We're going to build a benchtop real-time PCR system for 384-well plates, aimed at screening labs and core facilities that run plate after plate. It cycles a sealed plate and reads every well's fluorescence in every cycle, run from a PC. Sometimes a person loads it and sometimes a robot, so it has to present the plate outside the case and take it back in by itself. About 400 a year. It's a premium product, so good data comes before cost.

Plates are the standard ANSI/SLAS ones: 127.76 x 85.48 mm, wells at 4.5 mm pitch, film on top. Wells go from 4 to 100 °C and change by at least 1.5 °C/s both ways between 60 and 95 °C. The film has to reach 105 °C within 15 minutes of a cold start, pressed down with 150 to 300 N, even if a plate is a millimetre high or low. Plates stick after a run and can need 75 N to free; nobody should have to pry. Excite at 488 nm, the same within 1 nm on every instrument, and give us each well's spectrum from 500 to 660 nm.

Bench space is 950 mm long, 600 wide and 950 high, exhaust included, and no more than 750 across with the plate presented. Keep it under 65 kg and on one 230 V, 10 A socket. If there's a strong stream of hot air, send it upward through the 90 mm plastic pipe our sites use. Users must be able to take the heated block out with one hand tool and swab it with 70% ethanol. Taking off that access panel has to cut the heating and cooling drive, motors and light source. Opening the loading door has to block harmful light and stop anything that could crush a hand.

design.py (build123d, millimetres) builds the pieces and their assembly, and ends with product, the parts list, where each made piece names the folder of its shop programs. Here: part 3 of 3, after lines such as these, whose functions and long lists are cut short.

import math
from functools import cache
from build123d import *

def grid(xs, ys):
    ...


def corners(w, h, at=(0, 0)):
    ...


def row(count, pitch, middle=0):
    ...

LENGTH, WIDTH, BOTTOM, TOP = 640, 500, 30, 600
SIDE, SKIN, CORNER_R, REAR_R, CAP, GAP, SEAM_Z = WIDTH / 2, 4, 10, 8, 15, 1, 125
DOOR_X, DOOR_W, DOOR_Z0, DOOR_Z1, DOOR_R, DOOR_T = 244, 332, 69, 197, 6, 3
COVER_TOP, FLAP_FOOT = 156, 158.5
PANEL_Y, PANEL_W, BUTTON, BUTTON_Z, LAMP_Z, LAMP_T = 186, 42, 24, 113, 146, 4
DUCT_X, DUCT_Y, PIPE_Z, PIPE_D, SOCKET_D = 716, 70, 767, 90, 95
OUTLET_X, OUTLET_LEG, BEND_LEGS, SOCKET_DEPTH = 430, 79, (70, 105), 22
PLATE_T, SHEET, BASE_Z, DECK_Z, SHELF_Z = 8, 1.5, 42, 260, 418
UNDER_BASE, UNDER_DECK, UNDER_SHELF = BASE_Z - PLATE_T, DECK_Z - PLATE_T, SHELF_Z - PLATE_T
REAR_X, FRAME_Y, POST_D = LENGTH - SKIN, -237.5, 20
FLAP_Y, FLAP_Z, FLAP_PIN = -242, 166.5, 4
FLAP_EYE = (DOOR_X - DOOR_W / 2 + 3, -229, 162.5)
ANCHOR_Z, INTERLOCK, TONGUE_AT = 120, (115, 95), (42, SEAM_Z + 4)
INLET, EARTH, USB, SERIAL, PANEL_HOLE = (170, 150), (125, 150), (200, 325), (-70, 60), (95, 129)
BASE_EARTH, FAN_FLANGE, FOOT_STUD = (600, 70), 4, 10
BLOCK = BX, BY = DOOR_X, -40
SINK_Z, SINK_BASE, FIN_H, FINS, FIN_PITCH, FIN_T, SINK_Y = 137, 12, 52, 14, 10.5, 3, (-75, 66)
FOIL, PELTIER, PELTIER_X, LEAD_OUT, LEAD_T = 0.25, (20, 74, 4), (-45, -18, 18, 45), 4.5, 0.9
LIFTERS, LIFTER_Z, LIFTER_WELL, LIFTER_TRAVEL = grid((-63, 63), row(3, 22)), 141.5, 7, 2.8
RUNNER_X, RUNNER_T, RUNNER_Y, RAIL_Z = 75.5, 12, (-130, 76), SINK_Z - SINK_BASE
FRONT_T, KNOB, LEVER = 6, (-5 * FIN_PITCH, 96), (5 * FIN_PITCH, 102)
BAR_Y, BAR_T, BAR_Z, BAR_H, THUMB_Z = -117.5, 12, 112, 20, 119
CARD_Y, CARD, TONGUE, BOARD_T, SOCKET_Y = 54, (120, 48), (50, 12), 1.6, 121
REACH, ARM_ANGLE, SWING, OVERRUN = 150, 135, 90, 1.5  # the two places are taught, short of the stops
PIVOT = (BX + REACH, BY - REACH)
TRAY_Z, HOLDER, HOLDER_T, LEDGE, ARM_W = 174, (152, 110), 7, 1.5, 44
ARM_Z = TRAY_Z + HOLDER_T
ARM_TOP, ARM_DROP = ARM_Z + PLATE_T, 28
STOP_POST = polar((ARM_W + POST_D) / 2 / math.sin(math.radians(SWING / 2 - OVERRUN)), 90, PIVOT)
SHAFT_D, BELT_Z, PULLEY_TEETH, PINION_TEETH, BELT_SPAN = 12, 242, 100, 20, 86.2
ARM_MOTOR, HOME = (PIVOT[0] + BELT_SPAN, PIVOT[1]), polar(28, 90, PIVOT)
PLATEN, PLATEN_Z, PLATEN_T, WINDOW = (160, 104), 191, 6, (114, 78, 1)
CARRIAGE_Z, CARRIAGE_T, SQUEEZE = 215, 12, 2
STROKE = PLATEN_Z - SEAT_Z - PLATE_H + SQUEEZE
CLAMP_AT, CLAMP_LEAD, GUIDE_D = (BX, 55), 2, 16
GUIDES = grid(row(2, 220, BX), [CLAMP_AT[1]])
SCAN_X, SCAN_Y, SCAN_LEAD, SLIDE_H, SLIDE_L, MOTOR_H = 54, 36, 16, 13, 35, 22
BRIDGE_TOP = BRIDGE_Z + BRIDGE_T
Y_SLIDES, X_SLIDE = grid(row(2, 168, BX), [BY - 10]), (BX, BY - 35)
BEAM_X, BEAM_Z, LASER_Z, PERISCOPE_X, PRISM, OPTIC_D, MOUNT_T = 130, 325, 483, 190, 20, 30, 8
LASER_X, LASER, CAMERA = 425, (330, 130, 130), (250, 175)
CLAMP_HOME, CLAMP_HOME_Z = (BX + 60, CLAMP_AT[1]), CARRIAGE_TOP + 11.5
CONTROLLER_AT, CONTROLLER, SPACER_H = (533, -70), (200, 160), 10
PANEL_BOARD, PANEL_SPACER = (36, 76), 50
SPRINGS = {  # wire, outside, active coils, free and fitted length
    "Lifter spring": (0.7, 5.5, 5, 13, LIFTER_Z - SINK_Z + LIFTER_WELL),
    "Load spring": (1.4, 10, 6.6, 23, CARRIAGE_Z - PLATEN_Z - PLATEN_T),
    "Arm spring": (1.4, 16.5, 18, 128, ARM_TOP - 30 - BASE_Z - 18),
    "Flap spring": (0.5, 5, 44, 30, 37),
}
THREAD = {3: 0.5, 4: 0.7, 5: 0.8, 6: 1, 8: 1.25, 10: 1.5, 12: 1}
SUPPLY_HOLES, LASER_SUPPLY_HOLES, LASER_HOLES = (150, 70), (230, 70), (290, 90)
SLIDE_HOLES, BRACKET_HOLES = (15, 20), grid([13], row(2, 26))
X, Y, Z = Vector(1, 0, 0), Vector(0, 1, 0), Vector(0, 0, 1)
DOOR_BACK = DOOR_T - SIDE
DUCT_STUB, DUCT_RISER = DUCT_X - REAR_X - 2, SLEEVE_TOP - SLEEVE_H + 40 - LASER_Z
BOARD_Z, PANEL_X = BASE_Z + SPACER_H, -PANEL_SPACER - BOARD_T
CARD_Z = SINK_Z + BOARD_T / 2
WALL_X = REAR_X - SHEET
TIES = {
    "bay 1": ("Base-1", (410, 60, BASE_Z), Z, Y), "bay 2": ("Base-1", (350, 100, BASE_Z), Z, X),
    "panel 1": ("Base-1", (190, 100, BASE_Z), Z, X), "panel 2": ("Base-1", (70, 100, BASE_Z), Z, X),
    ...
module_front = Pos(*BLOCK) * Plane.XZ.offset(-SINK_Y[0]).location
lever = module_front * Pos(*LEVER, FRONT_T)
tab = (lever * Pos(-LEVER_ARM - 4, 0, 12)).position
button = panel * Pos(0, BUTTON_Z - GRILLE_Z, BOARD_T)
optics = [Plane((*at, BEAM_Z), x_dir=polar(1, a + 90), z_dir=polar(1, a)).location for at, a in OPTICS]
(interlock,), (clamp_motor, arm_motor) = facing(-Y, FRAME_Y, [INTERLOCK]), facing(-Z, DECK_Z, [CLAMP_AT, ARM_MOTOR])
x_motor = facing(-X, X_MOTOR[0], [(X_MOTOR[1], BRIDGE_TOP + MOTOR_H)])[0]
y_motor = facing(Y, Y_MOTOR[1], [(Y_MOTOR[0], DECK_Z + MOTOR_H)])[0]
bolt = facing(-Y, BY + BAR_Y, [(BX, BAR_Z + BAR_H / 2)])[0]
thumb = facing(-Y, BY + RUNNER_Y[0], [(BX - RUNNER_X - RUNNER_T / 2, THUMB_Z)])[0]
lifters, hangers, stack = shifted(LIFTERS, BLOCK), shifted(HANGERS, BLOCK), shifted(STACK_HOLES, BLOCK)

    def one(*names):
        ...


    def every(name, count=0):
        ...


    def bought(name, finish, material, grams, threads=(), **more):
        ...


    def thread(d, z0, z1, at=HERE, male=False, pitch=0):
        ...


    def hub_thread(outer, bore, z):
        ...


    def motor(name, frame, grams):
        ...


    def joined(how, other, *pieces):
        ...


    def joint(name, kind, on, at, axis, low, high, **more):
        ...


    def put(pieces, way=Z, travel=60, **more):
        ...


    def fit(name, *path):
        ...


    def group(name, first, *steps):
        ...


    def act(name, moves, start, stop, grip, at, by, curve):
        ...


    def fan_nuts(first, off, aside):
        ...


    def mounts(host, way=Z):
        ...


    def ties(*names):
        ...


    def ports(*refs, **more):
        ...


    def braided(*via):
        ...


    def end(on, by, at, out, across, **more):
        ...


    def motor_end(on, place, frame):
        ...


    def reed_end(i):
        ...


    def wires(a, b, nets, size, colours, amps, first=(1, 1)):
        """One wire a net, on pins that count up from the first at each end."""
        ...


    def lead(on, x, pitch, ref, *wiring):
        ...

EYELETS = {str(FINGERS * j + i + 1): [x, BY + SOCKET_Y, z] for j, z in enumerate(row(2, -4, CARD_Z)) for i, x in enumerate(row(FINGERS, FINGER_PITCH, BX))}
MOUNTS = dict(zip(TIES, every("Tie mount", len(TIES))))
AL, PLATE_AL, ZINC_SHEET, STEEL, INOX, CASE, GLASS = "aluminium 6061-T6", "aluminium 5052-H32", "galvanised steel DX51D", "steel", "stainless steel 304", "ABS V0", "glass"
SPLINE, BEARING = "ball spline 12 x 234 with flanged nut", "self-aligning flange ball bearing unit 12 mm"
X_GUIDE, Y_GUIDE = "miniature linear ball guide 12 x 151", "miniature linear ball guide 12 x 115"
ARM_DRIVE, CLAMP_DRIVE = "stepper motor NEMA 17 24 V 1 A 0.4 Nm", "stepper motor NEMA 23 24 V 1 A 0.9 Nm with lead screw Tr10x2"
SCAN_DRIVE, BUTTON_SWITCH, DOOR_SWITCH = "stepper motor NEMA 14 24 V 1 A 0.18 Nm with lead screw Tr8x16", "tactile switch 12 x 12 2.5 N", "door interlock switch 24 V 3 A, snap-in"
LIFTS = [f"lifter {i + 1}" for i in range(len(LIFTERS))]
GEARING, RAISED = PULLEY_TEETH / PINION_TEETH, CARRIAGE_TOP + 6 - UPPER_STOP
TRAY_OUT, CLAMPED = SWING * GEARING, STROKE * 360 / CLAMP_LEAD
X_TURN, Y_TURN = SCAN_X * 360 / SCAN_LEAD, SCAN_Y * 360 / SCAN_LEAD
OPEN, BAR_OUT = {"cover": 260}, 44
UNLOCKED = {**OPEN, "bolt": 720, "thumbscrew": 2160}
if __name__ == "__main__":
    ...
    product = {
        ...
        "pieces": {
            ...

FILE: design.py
            "Fan nut": {"bought": "ISO10511 M4"},
            "Sensor nut": {"bought": "ISO4035 M8"},
            "Runner pin": {"bought": "ISO2338 4x16"},
            "Lever pin": {"bought": "ISO2338 4x10"},
            "Wave washer": {"bought": "DIN137 M6"},
            "Home magnet": {"bought": "MAGNET 6x3"},
            "Flap magnet": {"bought": "MAGNET 6x4"},
            "Foot": bought("rubber foot 40 x 34 with M8 stud", "black rubber", "rubber", 60, thread(8, UNDER_BASE, UNDER_BASE + FOOT_STUD, male=True)),
            "Card pocket": bought("self-adhesive double card pocket", "clear", "PVC", 10),
            "Wall grommet": bought("rubber grommet 25 x 20", "black rubber", "rubber", 3),
            "Cover grommet": bought("rubber grommet 12 x 7", "black rubber", "rubber", 0.8),
            "Panel spacer": bought("hexagon spacer M3 x 50", "brass", "brass", 10, thread(3, 0, 8) + thread(3, PANEL_SPACER, PANEL_SPACER - 8)),
            "Board spacer": bought("hexagon spacer M3 x 10, male-female", "brass", "brass", 2, thread(3, 0, -6, male=True) + thread(3, SPACER_H, 2)),
            "Power switch": bought(BUTTON_SWITCH, "black plastic", "PA6", 1),
            "Switch stem": bought(BUTTON_SWITCH, "black plastic", "PA6", 0.2),
            "Interlock switch": bought(DOOR_SWITCH, "black plastic", "PA6", 8),
            "Interlock plunger": bought(DOOR_SWITCH, "white plastic", "PA6", 1),
            "Mains inlet": bought("IEC C14 mains inlet 250 V 10 A with fuse, switch and EMI suppression, snap-in", "black plastic", "PA6 V0", 90),
            "USB coupler": bought("USB-B keystone socket, snap-in", "black plastic", "ABS", 10),
            "Bay socket": bought("card edge socket 12-way 3.96, 7 A a way", "#1f5a3a plastic", "PBT-GF30", 15),
            "Sink fan": bought("fan 120 x 25 24 V 10 W", "black plastic", "aluminium", 250),
            "Blower": bought("fan 120 x 38 24 V 20 W", "black plastic", "aluminium", 400),
            "Thumbscrew": bought("knurled thumb screw M5 x 16, head 11", "stainless steel", INOX, 13, thread(5, 0, -16, male=True)),
            "Thermal pad": bought("self-adhesive graphite thermal pad 20 x 74 x 0.25", "dark grey plastic", "graphite", 0.5),
            "Peltier": bought("Peltier module 20 x 74 x 4, 12 V 7 A, cycling grade, Qmax 85 W, Imax 9 A, Umax 15.4 V", "white plastic", "alumina", 25),
            "Block sensor": bought("Pt1000 temperature sensor 3 x 3 x 40", "stainless steel", INOX, 2),
            "Block cut-out": bought("thermal cut-out 125 C 2 A", "stainless steel", INOX, 1),
            "Platen heater": bought("foil heater 24 V 60 W with Pt1000 sensor and thermal fuse 140 C", "#b5651d plastic", "polyimide", 8),
            "Spring washer stack": bought("disc spring washer stack 6 x 3.2 x 3.7, 700 N", "steel", "spring steel", 0.6),  # two nests of six: 0.45 MPa on the Peltiers
            "Screw seal": bought("silicone sealing washer 3 x 6 x 5.5", "#a8432c rubber", "silicone", 0.1),
            "Module knob": bought("mushroom knob 25 with M6 x 6 stud, thread lock", "black plastic", "PA6", 8, thread(6, 0, -FRONT_T, male=True)),
            "Bolt bumper": bought("self-adhesive rubber bumper 16 x 8", "black rubber", "rubber", 2),  # the seated bolt squeezes it 1.5, about 160 N
            "Motor washer": bought("large washer 3.2 x 9 x 0.8", "zinc steel", STEEL, 0.3),
            "Lever pivot": bought("shoulder screw 6 x 3.2 M5, thread lock", "stainless steel", INOX, 4, thread(5, 0, -6, male=True)),
            "Platen hanger": bought("shoulder screw 6 x 30 M5, thread lock", "stainless steel", INOX, 10, thread(5, 0, -6, male=True)),
            "Bearing housing": bought(BEARING, "zinc steel", "zinc", 50),
            "Bearing ring": bought(BEARING, "steel", STEEL, 40, hub_thread(22, SHAFT_D, 15)),
            "Spline shaft": bought(SPLINE, "steel", "hardened steel", 200),
            "Spline nut": bought(SPLINE, "steel", "hardened steel", 110),
            "Shaft collar": bought("set collar 12 x 22 x 12", "blackened steel", STEEL, 24, hub_thread(22, SHAFT_D, 6)),
            "Stop collar": bought("set collar 16 x 28 x 12", "blackened steel", STEEL, 38, hub_thread(28, GUIDE_D, 6)),
            "Clamp collar": bought("slit clamp collar 16 x 34 x 13 with its screw", "blackened steel", STEEL, 70),
            "Arm pulley": bought("timing pulley GT2 100 teeth, bore 12", "aluminium", "aluminium", 85, hub_thread(24, SHAFT_D, -8.5)),
            "Motor pulley": bought("timing pulley GT2 20 teeth, bore 5", "aluminium", "aluminium", 6, hub_thread(16, 5, 7.5)),
            "Belt": bought("timing belt GT2 300 x 6", "black rubber", "rubber", 3),
            "Home sensor": bought("Hall sensor M8 x 30 5 V, 10 mT", "stainless steel", INOX, 10, thread(8, 0, 30, male=True)),
            "Reed switch": bought("flange-mount reed switch 28.5 x 19 x 6, normally open, 24 V 0.5 A, 2 mT", "black plastic", "PBT-GF30", 4),
            "Arm motor": motor(ARM_DRIVE, 17, 250),
            "Arm motor shaft": bought(ARM_DRIVE, "steel", STEEL, 9),
            "Clamp motor": bought(CLAMP_DRIVE, "black paint", STEEL, 650),
            "Clamp lead screw": bought(CLAMP_DRIVE, "stainless steel", INOX, 90, thread(10, 4, 90, male=True, pitch=CLAMP_LEAD)),
            "Clamp nut": bought("flanged lead nut Tr10x2", "bronze", "bronze", 50, thread(10, 5, -20, pitch=CLAMP_LEAD)),
            "Scan motor": motor(SCAN_DRIVE, 14, 160),
            "Scan lead screw": bought(SCAN_DRIVE, "stainless steel", INOX, 65, thread(8, 4, 150, male=True, pitch=2)),
            "Scan nut": bought("anti-backlash lead nut Tr8x16, M12x1 nose", "black plastic", "acetal (POM)", 4, thread(8, 10, -10, pitch=2) + thread(12, 0, -10, male=True)),
            "Ball bush": bought("flanged linear ball bearing 16 x 28 x 70", "steel", "hardened steel", 220),
            "X rail": bought(X_GUIDE, "steel", "hardened steel", 95),
            "Y rail": bought(Y_GUIDE, "steel", "hardened steel", 75),
            **{name: bought(guide, "steel", "hardened steel", 35, thread(3, SLIDE_H, SLIDE_H - 3.5, corners(*SLIDE_HOLES))) for name, guide in (("X slide", X_GUIDE), ("Y slide", Y_GUIDE))},
            "Mirror": bought("right-angle prism mirror 20", "chrome", GLASS, 10),
            "Objective lens": bought("achromatic lens 18, f 150", "clear", GLASS, 4),
            "Dichroic splitter": bought("dichroic mirror 30 x 3 for 45 degrees, steep edge at 494 nm", "clear", GLASS, 5),
            "Long-pass glass": bought("laser-blocking long-pass filter 30 x 3, steep edge at 494 nm, OD 6 at 488 nm", "clear", GLASS, 5),
            "Grating": bought("reflection grating 30 x 3, 600 lines a mm", "chrome", GLASS, 5),
            "Camera": bought("cooled CCD camera 24 V 20 W with 50 mm lens, USB", "black paint", "aluminium", 750, thread(6, 0, 14, grid(row(2, 40), [0]))),
            "Laser": bought("air-cooled argon-ion laser head 488 nm 20 mW with shutter", "dark grey paint", "aluminium", 6000, thread(6, 0, 14, corners(*LASER_HOLES))),
            "Laser supply": bought("enclosed laser power supply 230 V 1000 W", "zinc steel", STEEL, 4500, thread(4, 0, 14, corners(*LASER_SUPPLY_HOLES))),
            "DC supply": bought("enclosed power supply 230 V to 24 V 600 W", "aluminium", "aluminium", 1500, thread(4, 0, 14, corners(*SUPPLY_HOLES))),
            "Exhaust sleeve": bought("rubber pipe coupling 95 x 100", "black rubber", "rubber EPDM", 160),
            "Band clamp": bought("worm-drive hose clamp 90-110", "stainless steel", INOX, 40),
            "Spigot elbow": bought("stormwater elbow 90 with one long leg", "#b9bcc2 plastic", "PVC", 200),
            "Outlet elbow": bought("stormwater elbow 90, two sockets", "#b9bcc2 plastic", "PVC", 180),
            "PCR plate": bought("384-well PCR plate, skirted", "white plastic", "PP medical", 22),
            "Tie mount": bought("self-adhesive cable tie mount 19 x 19", "white plastic", "PA6", 1),
        },
        "bodies": {
            "frame": [],
            "arm motor": one("Arm motor shaft", "Motor pulley", "Pinion set screw"),
            "swing": one("Spline shaft", "Shaft collar", "Arm pulley", "Home magnet", "Arm spring", "Lower set screw", "Upper set screw") + every("Bearing ring", 2) + every("Shaft set screw"),
            "tray": one("Spline nut", "Arm", "Holder") + every("Arm screw") + every("Holder screw"),
            "plate": one("PCR plate"),
            "flap": one("Flap", "Flap magnet"),
            "clamp motor": one("Clamp lead screw"),
            "clamp": one("Carriage", "Clamp nut", "Pusher", "Pusher screw") + ["Home magnet-2", MOUNTS["platen"]] + every("Ball bush", 2) + every("Load spring", 4) + every("Bush screw") + every("Clamp nut screw"),
            "platen": one("Platen", "Window", "Platen heater") + every("Platen hanger", 4),
            "y motor": ["Scan lead screw-2"],
            "bridge": one("Bridge", "Bridge lug", "X rail", "Motor bracket", "Scan motor", "Reed switch") + ["Scan nut-2", "Mirror-3", "Home magnet-4", MOUNTS["x motor"]] + every("Y slide", 2)
            + [c for name in ("Bridge screw", "Lug screw", "X rail screw", "X bracket screw", "X motor screw", "X reed screw") for c in every(name)],
            "x motor": ["Scan lead screw-1"],
            "head": one("Scan head", "X slide", "Objective lens", "Scan nut") + ["Mirror-4", "Home magnet-3"] + every("Head screw"),
            "button": one("Button", "Switch stem"),
            "cover": one("Access cover"),
            "interlock": one("Interlock plunger"),
            "thumbscrew": one("Thumbscrew"),
            "bar": one("Locking bar"),
            "bolt": one("Locking bolt"),
            "module": one("Heat sink", "Well block", "Block sensor", "Block cut-out", "Block gasket", "Retainer", "Module board", "Module front", "Lever pin", "Wave washer", "Lever pivot")
            + [c for name in ("Screw seal", "Peltier", "Spring washer stack") for c in every(name, 4)] + every("Thermal pad", 8) + every("Sink gasket", 2) + every("Lifter spring", 6)
            + one("Module knob", "Bolt bumper") + every("Stack screw") + every("Retainer screw") + every("Module board screw") + every("Module front screw"),
            "lever": one("Release lever"),
            **{lift: [pin] for lift, pin in zip(LIFTS, every("Lifter", 6))},
        },
        "joins": [
            *joined("glue", "Shell-1", "Card pocket-1", *every("Shell tongue", 2), *every("Corner cap", 2)),
            ["Corner cap-3", "Door strip-1", "glue"], ["Corner cap-4", "Side strip-1", "glue"],
            *joined("glue", "Bezel-1", *every("Bezel block", 4), *every("Grille strap", 5)),
            *joined("glue", "Grille-1", *every("Grille strap", 5), "Light bar-1", "Light bar-3"),
            *joined("glue", "Light bar-2", "Light bar-1", "Light bar-3"),
            *[[a, b, "press"] for a, b in zip(every("Bezel insert", 4), every("Bezel block", 4))],  # knurled and melted in
            *joined("press", "Rear wall-1", "Earth stud-1", *every("Wall clinch nut", 6)),  # all studs and nuts in sheet clinch themselves
            *joined("snap", "Rear wall-1", "Mains inlet-1", "USB coupler-1"),
            *joined("snap", "Bay frame-1", "Interlock switch-1", *every("Cover grommet", 2)),
            *joined("press", "Socket bracket-1", *every("Socket clinch nut", 2)),
            ["Wall grommet-1", "Front wall-1", "snap"], ["Flap stop-1", "Bay frame-1", "glue"], *joined("press", "Bay frame-1", "Spring stud-1", *every("Reed stud", 2)),
            ["Power switch-1", "Panel board-1", "solder"], ["Button-1", "Switch stem-1", "glue"], ["Bolt bumper-1", "Module front-1", "glue"],
            ["Runner pin-1", "Left runner-1", "press"], ["Runner pin-2", "Right runner-1", "press"], ["Lever pin-1", "Module front-1", "press"],
            *joined("glue", "Well block-1", "Block sensor-1", "Block cut-out-1"),  # silicone, good to 200 C
            *[[a, b, "glue"] for a, b in zip(every("Thermal pad", 8), 2 * every("Peltier", 4))],
            *[[a, b, "clamp"] for a, b in zip(every("Clamp collar", 2), every("Guide column", 2))],  # set level, to give the platen its squeeze
            *joined("glue", "Platen-1", "Window-1", "Platen heater-1"),  # silicone
            *joined("glue", "Periscope post-1", "Mirror-1", "Mirror-2"),  # optics are aligned, then cemented
            *joined("glue", "Scan head-1", "Mirror-4", "Objective lens-1"),
            *[[a, b, "glue"] for a, b in zip(one("Dichroic splitter", "Long-pass glass", "Grating"), every("Optic mount", 3))],
            ["Mirror-3", "Bridge lug-1", "glue"], ["Flap magnet-1", "Flap-1", "glue"], ["Blower seal-1", "Laser-1", "glue"],
            *[[a, b, "glue"] for a, b in zip(every("Home magnet", 4), one("Arm pulley", "Carriage", "Scan head", "Bridge"))],
            *joined("weld", "Duct stub-1", "Duct flange-1", "Duct riser-1"),  # TIG
            *joined("clamp", "Exhaust sleeve-1", *every("Band clamp", 2)),
            *joined("press", "Exhaust sleeve-1", "Duct riser-1", "Spigot elbow-1"),  # pushed on, then squeezed by the bands
            *joined("glue", "Drainpipe-1", "Spigot elbow-1", "Outlet elbow-1"),
            *[[MOUNTS[name], host, "glue"] for name, (host, *_) in TIES.items()],
        ],
        "joints": [
            joint("arm motor", "hinge", "frame", (*ARM_MOTOR, DECK_Z), Z, -OVERRUN * GEARING, (SWING + OVERRUN) * GEARING),
            joint("swing", "hinge", "frame", (*PIVOT, ARM_Z), Z, -OVERRUN, SWING + OVERRUN),
            joint("flap", "hinge", "frame", (DOOR_X, FLAP_Y, FLAP_Z), X, 0, 105),  # a hand can fold it down to the cover
            joint("clamp motor", "hinge", "frame", (*CLAMP_AT, DECK_Z), Z, RAISED * 360 / CLAMP_LEAD, CLAMPED),
            joint("clamp", "slide", "frame", (*GUIDES[0], CARRIAGE_Z), -Z, RAISED, STROKE),
            joint("tray", "slide", "swing", (*PIVOT, ARM_Z), -Z, 0, ARM_DROP + 0.5),  # down to the retainer
            joint("plate", "slide", "tray", (*BLOCK, TRAY_Z), Z, 0, 30, lifts_off=True, after={"arm motor": TRAY_OUT}),
            joint("platen", "slide", "clamp", (*hangers[0], CARRIAGE_Z), Z, 0, SQUEEZE + 1),  # as far as a tall plate lifts it; its springs allow more
            joint("y motor", "hinge", "frame", y_motor.position, Y, -Y_TURN, Y_TURN),
            joint("bridge", "slide", "frame", (*Y_SLIDES[0], DECK_Z + 6), -Y, -SCAN_Y, SCAN_Y),
            joint("x motor", "hinge", "bridge", x_motor.position, X, -X_TURN, X_TURN),
            joint("head", "slide", "bridge", (*X_SLIDE, BRIDGE_TOP + 6), -X, -SCAN_X, SCAN_X),
            joint("button", "slide", "frame", button.position, X, 0, 0.3),
            joint("cover", "slide", "frame", (DOOR_X, DOOR_BACK, SEAM_Z), -Y, 0, OPEN["cover"], loose=True, holds_by=["Cover grommet-1", "Access cover-1"]),  # free after 16, then laid aside
            joint("interlock", "slide", "frame", interlock.position, -Y, 0, 4),
            joint("thumbscrew", "screw", "frame", thumb.position, -Y, 0, 7200, pitch=THREAD[5], comes_out=True, after=OPEN),
            joint("bar", "slide", "frame", (BX, BY + BAR_Y, BAR_Z), Z, 0, BAR_OUT + 3, lifts_off=True, after=UNLOCKED),  # free after 13, then taken out through the bay
            joint("bolt", "screw", "bar", bolt.position, -Y, 0, 7200, pitch=THREAD[10], comes_out=True, after=OPEN),
            joint("module", "slide", "frame", (*BLOCK, RAIL_Z), -Y, 0, 330, comes_out=True, after={**UNLOCKED, "bar": BAR_OUT, "lever": 90}),
            joint("lever", "hinge", "module", lever.position, Y, 0, 90, holds_by=["Wave washer-1", "Release lever-1"], after={**UNLOCKED, "bar": BAR_OUT}),
            *[joint(lift, "slide", "module", (*at, LIFTER_Z), -Z, 0, LIFTER_TRAVEL) for lift, at in zip(LIFTS, lifters)],
        ],
        "stops": [{"joint": name, "at": at, "between": pair} for name, at, *pair in (
            ("swing", -OVERRUN, "Arm-1", "Deck post-4"), ("swing", SWING + OVERRUN, "Arm-1", "Deck post-4"),
            ("clamp", RAISED, "Ball bush-1", "Stop collar-1"), ("clamp", STROKE, "Ball bush-1", "Clamp collar-1"),
            ("bolt", 0, "Locking bolt-1", "Locking bar-1"), ("cover", 0, "Access cover-1", "Bay frame-1"),
            ("tray", 0, "Spline nut-1", "Shaft collar-1"), ("platen", 0, "Platen hanger-1", "Carriage-1"),
            ("bridge", -SCAN_Y, "Y slide-1", "Y rail-1"), ("bridge", SCAN_Y, "Y slide-1", "Y rail-1"),
            ("head", -SCAN_X, "X slide-1", "X rail-1"), ("head", SCAN_X, "X slide-1", "X rail-1"),
            ("lever", 0, "Release lever-1", "Lever pin-1"), ("lever", 90, "Release lever-1", "Lever pin-1"),
            ("module", 0, "Heat sink-1", "Runner pin-1"), ("flap", 0, "Flap-1", "Flap stop-1"))],
        "couples": [
            {"follows": "swing", "drive": "arm motor", "between": ["Arm pulley-1", "Motor pulley-1"], "belt": "Belt-1"},
            {"follows": "clamp", "drive": "clamp motor", "ratio": CLAMP_LEAD / 360, "between": ["Clamp nut-1", "Clamp lead screw-1"]},
            {"follows": "head", "drive": "x motor", "ratio": SCAN_LEAD / 360, "starts": 8, "between": ["Scan nut-1", "Scan lead screw-1"]},
            {"follows": "bridge", "drive": "y motor", "ratio": SCAN_LEAD / 360, "starts": 8, "between": ["Scan nut-2", "Scan lead screw-2"]},
        ],
        "followers": [
            {"joint": "flap", "between": ["Flap-1", "Holder-1"], "toward": -1},
            {"joint": "tray", "between": ["Arm-1", "Pusher-1"], "toward": -1},
            {"joint": "plate", "between": ["PCR plate-1", "Well block-1"], "toward": -1},
            {"joint": "platen", "between": ["Platen-1", "PCR plate-1"], "toward": -1},
            *[{"joint": lift, "between": [pin, "PCR plate-1"], "toward": -1} for lift, pin in zip(LIFTS, every("Lifter", 6))],
            {"joint": "interlock", "between": ["Interlock plunger-1", "Access cover-1"], "toward": 1},
        ],
        "springs": [
            {"copy": "Flap spring-1", "from": ["frame", [*FLAP_EYE[:2], ANCHOR_Z + 2]], "to": ["flap", [*FLAP_EYE[:2], ANCHOR_Z + 2 + SPRINGS["Flap spring"][4]]]},
            {"copy": "Arm spring-1", "from": ["swing", [*PIVOT, BASE_Z + 18]], "to": ["tray", [*PIVOT, ARM_TOP - 30]]},
            *[{"copy": c, "from": ["platen", [*at, PLATEN_Z + PLATEN_T]], "to": ["clamp", [*at, CARRIAGE_Z]]} for c, at in zip(every("Load spring", 4), hangers)],
            *[{"copy": c, "from": ["module", [*at, SINK_Z - LIFTER_WELL]], "to": [lift, [*at, LIFTER_Z]]} for c, lift, at in zip(every("Lifter spring", 6), LIFTS, lifters)],
        ],
        "harnesses": [
            {"name": "Mains", "after": "Rear wall screw-3",
             "ends": {"inlet": end("Mains inlet-1", "spade 6.3", (REAR_X - 45, *INLET), -X, -Z, pitch=10), "stud": end("Earth stud-1", "ring M4", (WALL_X, *EARTH), -Z, -X),
                      "base": end("Earth screw-1", "ring M4", (*BASE_EARTH, BASE_Z), Y, Z),  # on a spot masked from the anodising
                      "dc": end("DC supply-1", "ferrule", (380, 200, 111), X, Y, pitch=9.5), "laser": end("Laser supply-1", "ferrule", (352, 150, 136), X, Y, pitch=9.5)},
             "holds": {**ties("mains"), "a": {"at": [535, 170, 135], "along": X}, "b": {"at": [440, 175, 122], "along": X}, "c": {"at": [590, 135, 112], "along": X}},
             "runs": [["inlet", 50, "a", 55, "mains", 55, "b", 65, "dc"], ["b", 95, "laser"], ["a", 72, "c", 70, [612, 125, 105], "stud"], ["c", 105, [612, 120, 75], "base"]],
             "wires": wires("inlet", "dc", "L N", "1 mm2", "brown blue", 7.4) + wires("dc", "laser", "L N", "1 mm2", "brown blue", 4.5)
             + [["PE", a, b, "1 mm2 green-yellow"] for a, b in (("inlet.3", "stud.1"), ("stud.1", "base.1"), ("base.1", "dc.3"), ("dc.3", "laser.3"))]},
            {"name": "DC", "after": "Controller screw-8", "ends": {**ports("J1"), "dc": end("DC supply-1", "ferrule", (560, 125, 111), -Y, -X, pitch=9.5)},
             "runs": [["dc", 135, "J1"]], "wires": wires("dc", "J1", "GND VIN", "4 mm2", "black red", 20)},

            {"name": "Bay", "after": "Front wall screw-4",
             "ends": {**ports("J2", "J3", "J5", "J8"), "panel": {"board": "Panel board-1", "ref": "J1"}, "fan": end("Sink fan-1", "lead", (BX + 52, BY + 60, 65), Y, X, pitch=2),
                      "socket": end("Bay socket-1", "solder", (BX, BY + SOCKET_Y, CARD_Z), Y, X, pins=EYELETS, after="Socket screw-2")},
             "holds": {**ties("bay 1", "bay 2", "panel 0", "panel 1", "panel 2", "panel 3"), "a": {"at": [425, 15, 95], "along": Y}, "b": {"at": [315, 100, 55], "along": X}},
             "runs": [["J2", 85, "a", 75, "bay 1", 85, "bay 2", 37, "b", 130, [262, 108, 105], "socket"], ["J3", 145, "a"], ["J5", 95, "a"], braided("J8", 148, "panel 0", 135, "a"), ["b", 90, "fan"],
                      braided("b", 130, "panel 1", 124, "panel 2", 165, [12, *PANEL_HOLE], [-6, *PANEL_HOLE], "panel 3", 80, "panel")],
             "wires": [[net, f"J2.{i + 1}", f"socket.{pin}", f"AWG18 silicone {colour}", 7]  # each bridges three eyelets
                       for i, (net, pin, colour) in enumerate((("TEC_N", 14, "black"), ("TEC_N", 23, "black"), ("TEC_P", 2, "red"), ("TEC_P", 11, "red")))]
             + wires("J5", "fan", "+24V_BAY FAN_LOW", "AWG24", "red black", 0.4)
             + wires("J3", "socket", "BLOCK_RTD GND SINK_NTC GND LOOP COIL", "AWG26", "white black yellow black orange violet", 0.1, (1, 4))
             + wires("J8", "panel", "+5V RED AMBER GREEN BUTTON GND", "AWG26", "red brown yellow green white black", 0.1)},
            {"name": "Cover switch", "after": "Reed nut-2", "holds": ties("door 1", "door 2", "door 3", "flap"),
             "ends": {**ports("J7"), "switch": end("Interlock switch-1", "solder", (INTERLOCK[0], FRAME_Y + 28, INTERLOCK[1]), Y, X, pitch=6), "reed": reed_end(3)},
             "runs": [["J7", 115, "door 1", 130, "door 2", 150, "door 3", 80, "switch"], ["door 3", 148, [92, -208, 76], "flap", 65, "reed"]],
             "wires": wires("J7", "switch", "+24V_BAY LOOP", "AWG24", "red orange", 0.1, (2, 1))
             + [["LOOP", "switch.2", "reed.1", "AWG24 orange", 0.1], ["+24V_FLAP", "reed.2", "J7.1", "AWG24 violet", 0.1]]},  # shutter and clamp work only while the flap is shut
            {"name": "Platen", "after": "Stop set screw-2",
             "ends": {**ports("J4"), "heater": end("Platen heater-1", "lead", (BX + 64, BY + 7, PLATEN_Z + 8.5), Y, X, pitch=1.6)},
             "holds": {**ties("platen"), "post": {"tie": "Deck post-4", "at": [STOP_POST[0] + 12, STOP_POST[1], 125], "along": Z}},
             "runs": [["heater", 72, [BX + 66, BY + 45, PLATEN_Z + 12], "platen"], braided("platen", 235, [405, -30, 195], "post", 105, "J4")],
             "wires": wires("J4", "heater", "PLATEN_RTD GND", "AWG26 silicone", "white black", 0.1) + wires("J4", "heater", "+24V_LID HEATER_LOW", "AWG22 silicone", "red blue", 2.5, (4, 3))},
            {"name": "Deck", "after": "Upper set screw-1",
             "ends": {**ports("J9", "J11", "J18"), **ports("J12", "J13", "J14", "J15", keyed="label"), "ARM": motor_end("Arm motor-1", arm_motor, 17), "CLAMP": motor_end("Clamp motor-1", clamp_motor, 23),
                      "X": motor_end("Scan motor-1", x_motor, 14), "Y": motor_end("Scan motor-2", y_motor, 14),
                      "home": end("Home sensor-1", "lead", (*HOME, UNDER_DECK + 29), Z, Y, pitch=1.2), "camera": end("Camera-1", "Micro-Fit 2x1", (CAMERA[0] + 44, 155, 305), X, Y),
                      "clamp home": end("Home sensor-2", "lead", (*CLAMP_HOME, CLAMP_HOME_Z + 30), Z, Y, pitch=1.2), "x home": reed_end(1), "y home": reed_end(2)},
             "holds": {**ties("x motor", *(f"deck {i}" for i in range(1, 7))), "a": {"at": [550, -125, 160], "along": Z}, "b": {"at": [465, -110, 275], "along": X}, "c": {"at": [350, 115, 275], "along": X}},
             "runs": [["J9", 115, "a", 135, "deck 1", 43, "b", 120, "deck 2", 148, "deck 3", 38, "c", 75, "camera"], ["c", 135, "CLAMP"], ["b", 60, "ARM"], ["b", 105, "home"],
                      braided("b", 205, [400, -160, 345], "x motor"), ["x motor", 90, [360, -75, 350], "X"], ["b", 85, "deck 4", 150, [394, -217, 266], "deck 5", 148, "deck 6", 140, "Y"],
                      ["c", 115, "clamp home"], ["x motor", 140, [341, -86, 328], [325, -135, 300], "x home"], ["deck 6", 130, [152, -185, 266], "y home"], ["J18", 125, "a"],
                      ["J11", 125, "a"], ["J12", 140, "a"], ["J13", 115, "a"], ["J14", 105, "a"], ["J15", 105, "a"]],
             "wires": wires("J9", "home", "+5V HOME GND", "AWG26", "brown black blue", 0.1) + wires("J11", "camera", "+24V_AUX GND", "AWG22", "red black", 0.9)
             + wires("J18", "clamp home", "+5V CLAMP_HOME GND", "AWG26", "brown black blue", 0.1)
             + wires("J18", "x home", "X_HOME GND", "AWG26 flex", "white black", 0.1, (4, 1)) + wires("J18", "y home", "Y_HOME GND", "AWG26", "yellow black", 0.1, (6, 1))
             + [w for i, m in enumerate(("ARM", "Y", "X", "CLAMP")) for w in wires(f"J{12 + i}", m, f"{m}1 {m}2 {m}3 {m}4", "AWG26 flex", "black green red blue", 1)]},
            {"name": "Rear", "after": "Rear wall screw-3",
             "ends": {**ports("J6", "J10"), "blower": end("Blower-1", "lead", (615, DUCT_Y - 59.5, LASER_Z), -Y, X, pitch=2), "shutter": end("Laser-1", "M8 3", (565, DUCT_Y - 65, 450), -Y, X),
                      "remote": end("Laser supply-1", "JST XH 2", (340, 124, 160), X, Z)},
             "holds": {**ties("rear 1", "rear 2", "rear 3", "remote 1", "remote 2"), "a": {"at": [625, -25, 110], "along": Z}, "b": {"at": [620, -30, 385], "along": Z}},
             "runs": [["J6", 55, "a", 37, "rear 1", 103, "rear 2", 103, "rear 3", 43, "b", 122, "blower"], ["J10", 55, "a"], ["b", 105, "shutter"],
                      ["J10", 200, "remote 1", 103, "remote 2", 115, "remote"]],
             "wires": wires("J6", "blower", "+24V_AUX GND", "AWG24", "red black", 0.9) + wires("J10", "shutter", "+24V_FLAP SHUTTER_LOW GND", "AWG26", "red blue black", 0.1)
             + [["+24V_LASER", "J10.4", "remote.1", "AWG28 red", 0.02], ["GND", "J10.3", "remote.2", "AWG28 black", 0.02]]},  # the tube burns only while the relay is in
            {"name": "Laser", "after": "Shelf screw-4",
             "ends": {"supply": end("Laser supply-1", "M23", (340, 210, 150), X, Y), "head": end("Laser-1", "M23", (540, DUCT_Y + 65, 500), Y, X, exit=-Z)},
             "holds": {"post": {"tie": "Shelf post-4", "at": [517, 159, 330], "along": Z}}, "runs": [["supply", 280, [535, 175, 235], "post", 165, "head"]],
             "cables": [{"kind": "laser umbilical cable", "d": 9, "from": "supply", "to": "head", "amps": 9}]},
            {"name": "USB", "after": "Rear wall screw-3", "holds": ties("usb"), "runs": [["camera", 150, "usb", 150, "wall"]],
             "ends": {"camera": end("Camera-1", "USB-B", (CAMERA[0] + 44, 195, 305), X, Y), "wall": end("USB coupler-1", "USB-A", (REAR_X - 28, *USB), -X, Z)},
             "cables": [{"kind": "USB cable", "d": 4, "from": "camera", "to": "wall", "amps": 0.5}]},
            *[lead(f"Peltier-{i + 1}", PELTIER_X[i], 4.6, f"J{i + 1}", nets, "AWG20 PTFE", "red black", 7) for i, nets in enumerate(("A_P A_MID", "A_MID A_N", "B_P B_MID", "B_MID B_N"))],
            lead("Block sensor-1", -2.5, 1.2, "J5", "BLOCK_RTD RTD_GND", "AWG28 PTFE", "white white", 0.1),
            lead("Block cut-out-1", 2.5, 1.2, "J6", "LOOP COIL", "AWG28 PTFE", "yellow yellow", 0.1),
        ],
        "order": [
            {"put": ["Base-1"]}, put(every("Foot", 4), -Z), mounts("Base-1"), fit("Earth screw"), put("Sink fan-1"), fit("Fan screw"), *fan_nuts(0, Z, X),
            put(one("Left runner", "Right runner")), fit("Runner screw"), put(every("Runner pin", 2)),
            group("socket", ["Socket bracket-1"], put(every("Socket clinch nut", 2), Y), put("Bay socket-1", -Y), fit("Socket screw")),
            put("@socket"), fit("Socket bracket screw"),
            put(one("DC supply", "Laser supply"), Z, 150), fit("Supply screw"), mounts("DC supply-1"), mounts("DC supply-1", -Y),
            put(every("Board spacer", 8)), put("Controller board-1"), fit("Controller screw"),
            group("front", ["Front wall-1"], put("Wall grommet-1", X), mounts("Front wall-1", -X), put(every("Panel spacer", 2), -X), fit("Panel spacer screw"), put("Panel board-1", -X), fit("Panel board screw"),
                  put(one("Power switch", "Switch stem"), -X), put("Button-1", -X)),
            put("@front", -X), fit("Front wall screw", Z * 150, X * 20, -Y * WIDTH),
            group("flap", ["Flap-1"], put("Flap magnet-1", Y)),
            group("bay frame", ["Bay frame-1"], put(["Spring stud-1", *every("Reed stud", 2)], -Y), put(every("Cover grommet", 2), -Y), put(one("Interlock switch", "Interlock plunger"), -Y),
                  put("Flap stop-1", -Y), put("@flap", -Y), put("Hinge block-1", -X), put("Hinge block-2", X), fit("Hinge screw"), put("Flap spring-1", Y), put("Spring nut-1", Y), mounts("Bay frame-1", Y)),
            put("@bay frame", -Y), fit("Frame screw"),
            put(one("Bearing housing", "Bearing ring")), fit("Lower bearing screw"),
            group("arm", one("Spline shaft", "Spline nut"), put("Arm-1", -Z, 160), fit("Arm screw"), put("Holder-1", -Z), fit("Holder screw"),
                  put("Shaft collar-1", Z, 100), put("Arm pulley-1"), fit("Shaft set screw"), put("Home magnet-1"), put("Arm spring-1", -Z, 130)),
            put("@arm", Z, 200), fit("Lower set screw", -X * 20, Z * 60, -Y * 25, X * 400),
            put("PCR plate-1"),
            put(every("Deck post", 4) + every("Guide column", 2), Z, 250), fit("Post screw"), put(every("Clamp collar", 2), Z, 150),
            group("platen", ["Platen-1"], put("Window-1"), put("Platen heater-1"), put(every("Load spring", 4))),
            group("clamp", ["Carriage-1"], mounts("Carriage-1", -Z), put(every("Ball bush", 2), Z, 80), fit("Bush screw"), put("Clamp nut-1"), fit("Clamp nut screw"),
                  put("Pusher-1", -Z), fit("Pusher screw"), put("Home magnet-2"), put("@platen", -Z), put(every("Platen hanger", 4))),
            put("@clamp", Z, 130), put(every("Stop collar", 2)), fit("Stop set screw", -X * 40, Z * 500),
            # Each lead screw is turned into its nut as its motor comes in
            group("x drive", ["Motor bracket-1"], put(one("Scan motor", "Scan lead screw"), X, 160), fit("X motor screw"), mounts("Scan motor-1")),
            group("y drive", ["Motor bracket-2"], put(["Scan motor-2", "Scan lead screw-2"], -Y, 160), fit("Y motor screw")),
            group("head", ["Scan head-1"], put("Home magnet-3", -Z)),
            group("bridge", ["Bridge-1"], put("Bridge lug-1"), fit("Lug screw"), put("Scan nut-2", -Y), put(one("X rail", "X slide")), fit("X rail screw"),
                  put("@head"), fit("Head screw"), put("Scan nut-1", X), put("Objective lens-1"), put("Mirror-4", Y), put("Mirror-3"),
                  put("Home magnet-4", -Z), put("Reed switch-1"), fit("X reed screw"), put("@x drive", X, 170), fit("X bracket screw")),
            group("deck", ["Deck-1"], mounts("Deck-1"), put(one("Y rail", "Y slide")), put(["Y rail-2", "Y slide-2"]), fit("Y rail screw"), put("@bridge"), fit("Bridge screw"),
                  put("@y drive", -Y, 170), fit("Y bracket screw"), put("Reed switch-2"), fit("Y reed screw"),
                  put(one("Clamp motor", "Clamp lead screw"), Z, 100), fit("Clamp motor screw"), put(one("Arm motor", "Arm motor shaft")), put(every("Motor washer", 4), -Z), fit("Arm motor screw"),
                  put("Motor pulley-1", -Z), fit("Pinion set screw"), put(every("Home sensor", 2)), put(every("Sensor nut", 2)),
                  put(every("Optic mount", 3) + ["Periscope post-1"]), fit("Mount screw"), put(every("Mirror", 2), -Y, 30),
                  *[put(c, at.z_axis.direction, 10) for c, at in zip(one("Dichroic splitter", "Long-pass glass", "Grating"), optics)],
                  put("Hood-1", Z, 100), fit("Hood screw"), put("Camera riser-1"), put("Camera-1", X), fit("Camera screw"),
                  put(every("Shelf post", 4)), fit("Shelf post screw")),
            put("@deck", Z, 120), fit("Deck screw"), {"put": ["Belt-1"], "in_place": "wound"},  # an endless belt, laid over the pulleys as the deck comes down
            put(["Bearing housing-2", "Bearing ring-2"]), fit("Upper bearing screw"), fit("Upper set screw"),
            group("laser", ["Shelf-1"], put("Laser-1"), fit("Laser screw"), put("Blower seal-1", X)), put("@laser"), fit("Shelf screw"),
            group("duct", ["Duct flange-1"], put("Duct stub-1", X), put("Duct riser-1")),
            group("rear", ["Rear wall-1"], put(every("Wall clinch nut", 6), -X), put(one("Earth stud", "Mains inlet", "USB coupler"), X),
                  put("Blower-1", -X), mounts("Rear wall-1", -X), put("@duct", X), fit("Duct screw"), *fan_nuts(4, -X, Y)),
            put("@rear", X), fit("Rear wall screw", Z * 150, -X * 20, -Y * WIDTH),
            {"put": ["Earth nut-1"], "path": [[-20, 0, 0], [0, -WIDTH, 0]]}, {"put": ["Earth nut-2"], "path": [[0, 0, 150], [0, -WIDTH, 0]]},
            group("lamps", ["Light bar-1"], put("Light bar-2"), put("Light bar-3")),
            group("bezel", ["Bezel-1"], put(every("Bezel block", 4), X), put(every("Bezel insert", 4), X), put(every("Grille strap", 5), X, 100), put("Grille-1", -X), put("@lamps", X, 100)),
            put("@bezel", -X, 90), put(every("Bezel screw"), X, 35),
            *[{"put": names, "path": [[0, 12, 0], [0, 0, 30], [0, -60, 0]]} for names in (["Reed switch-3"], every("Reed nut", 2))],  # they would bar the key from a bezel screw
            put("Door strip-1", -Y), put("Side strip-1", Y), fit("Strip screw"),
            group("shell", ["Shell-1"], put(every("Shell tongue", 2), -Z), put("Card pocket-1", -Y)),
            {"put": ["@shell"], "path": [[0, 0, 500]]}, fit("Shell screw"), put(every("Corner cap", 4), X),
            put("Exhaust sleeve-1"), put(every("Band clamp", 2), Z, 110), put("Spigot elbow-1"), put("Drainpipe-1", -X), put("Outlet elbow-1", -X),
            group("block", ["Well block-1"], put(one("Block sensor", "Block cut-out"), -Z), put("Block gasket-1")),
            group("module", ["Heat sink-1"], put("Sink gasket-1"), put(every("Thermal pad", 4)), put(every("Peltier", 4)), put(every("Thermal pad", 8)[4:]), put("Sink gasket-2"), put(every("Screw seal", 4)), put("@block"),
                  put(every("Spring washer stack", 4), -Z), fit("Stack screw"), put(every("Lifter spring", 6)), put(every("Lifter", 6)), put("Retainer-1"), fit("Retainer screw"),
                  put("Module board-1"), fit("Module board screw"), put("Module front-1", -Y), fit("Module front screw"), put(one("Lever pin", "Module knob", "Bolt bumper"), -Y)),
            put("@module", -Y, 330), put("Release lever-1", -Y, 150, turn={"at": lever.position, "axis": Y, "angle": 90}), put("Wave washer-1", -Y, 150), put("Lever pivot-1", -Y, 150),
            {"put": ["Locking bar-1"], "path": [[0, 0, 15], [0, -120, 0]]}, put("Thumbscrew-1", -Y, 110), put("Locking bolt-1", -Y, 140), put("Access cover-1", -Y),
        ],
        "show": [
            {"move": {"arm motor": TRAY_OUT}, "seconds": 1.5},
            {"move": {"arm motor": 0}, "seconds": 1.5},
            {"move": {"clamp motor": CLAMPED}, "seconds": 1},
            {"light": True, "move": {"x motor": X_TURN, "y motor": -Y_TURN}, "seconds": 1},
            {"move": {"x motor": -X_TURN}, "seconds": 1},
        ],
        "spec": {
            "size": [854, WIDTH, 846], "volts": 230, "watts": 1700, "range_c": [4, 105], "wetted": ["PCR plate-1"], "meets": ["water", "ethanol"],
            "hot": {"Platen heater-1": 110, "Well block-1": 100},
            "mates": [["Holder-1", "SBS nest"], ["Well block-1", "pitch 4.5"], ["PCR plate-1", "SBS plate"], ["PCR plate-1", "wells 384"]],
            "flows": [{"of": "air", "in": [DUCT_X - DUCT_STUB / 2, DUCT_Y, LASER_Z], "out": [OUTLET_X, DUCT_Y, PIPE_Z + OUTLET_LEG - 5], "bore": 80}],
            "work": [{"drive": "clamp motor", "by": "motor", "out": "clamp", "travel": STROKE - RAISED, "newtons": 300, "rated": 900},
                     {"drive": "arm motor", "by": "motor", "out": "swing", "travel": SWING + 2 * OVERRUN, "newtons": 600, "rated": 400},
                     {"drive": "x motor", "by": "motor", "out": "head", "travel": 2 * SCAN_X, "newtons": 10, "rated": 180},
                     {"drive": "y motor", "by": "motor", "out": "bridge", "travel": 2 * SCAN_Y, "newtons": 20, "rated": 180}],
            "acts": [
                act("key press", "button", 0, 0.3, "Button-1", (PANEL_X - 21.3, PANEL_Y, BUTTON_Z), ["the switch's dome"], [[0, 0.5], [0.2, 2.5], [0.27, 1.5], [0.3, 3]]),
                act("plate in nest", "plate", 30, 0, "PCR plate-1", (BX, BY - 41, TRAY_Z + 8), [["PCR plate-1", "Holder-1"]], [[30, -0.2], [5, -0.2], [0, 1]]),
                act("push the tray in", "swing", SWING, 0, "Holder-1", (BX, BY - HOLDER[1] / 2, TRAY_Z + 1.5), ["Flap spring-1", "motor detent"], [[SWING, 1.5], [40, 1], [0, 1]]),
                act("pull off the cover", "cover", 0, 40, "Access cover-1", (DOOR_X, -SIDE, COVER_TOP), [[c, "Access cover-1"] for c in every("Cover grommet", 2)], [[0, 0], [1, 15], [7, 8], [9, 0.5], [40, 0]]),
                act("slacken the locking bolt", "bolt", 0, 720, "Locking bolt-1", bolt.position - Y * 5, ["preload, with an 8 mm key", "Bolt bumper-1"], [[0, 1000], [10, 300], [360, 20], [720, 20]]),
                act("undo the thumbscrew", "thumbscrew", 0, 2160, "Thumbscrew-1", thumb.position - Y * 13, ["preload"], [[0, 200], [20, 5], [2160, 5]]),
                act("lift the bar", "bar", 0, BAR_OUT, "Locking bar-1", (BX + 40, BY + BAR_Y, BAR_Z + BAR_H / 2), [], [[0, 1.5], [BAR_OUT, 1.5]]),
                act("turn the release lever", "lever", 0, 90, "Release lever-1", tab, [["Wave washer-1", "Release lever-1"]], [[0, 3], [90, 3]]),
                act("drawer", "module", 0, 330, "Module knob-1", (module_front * Pos(*KNOB, FRONT_T + 17)).position, ["the socket's contacts"], [[0, 25], [8, 22], [10, 7], [330, 7]]),
            ],
        },
    }
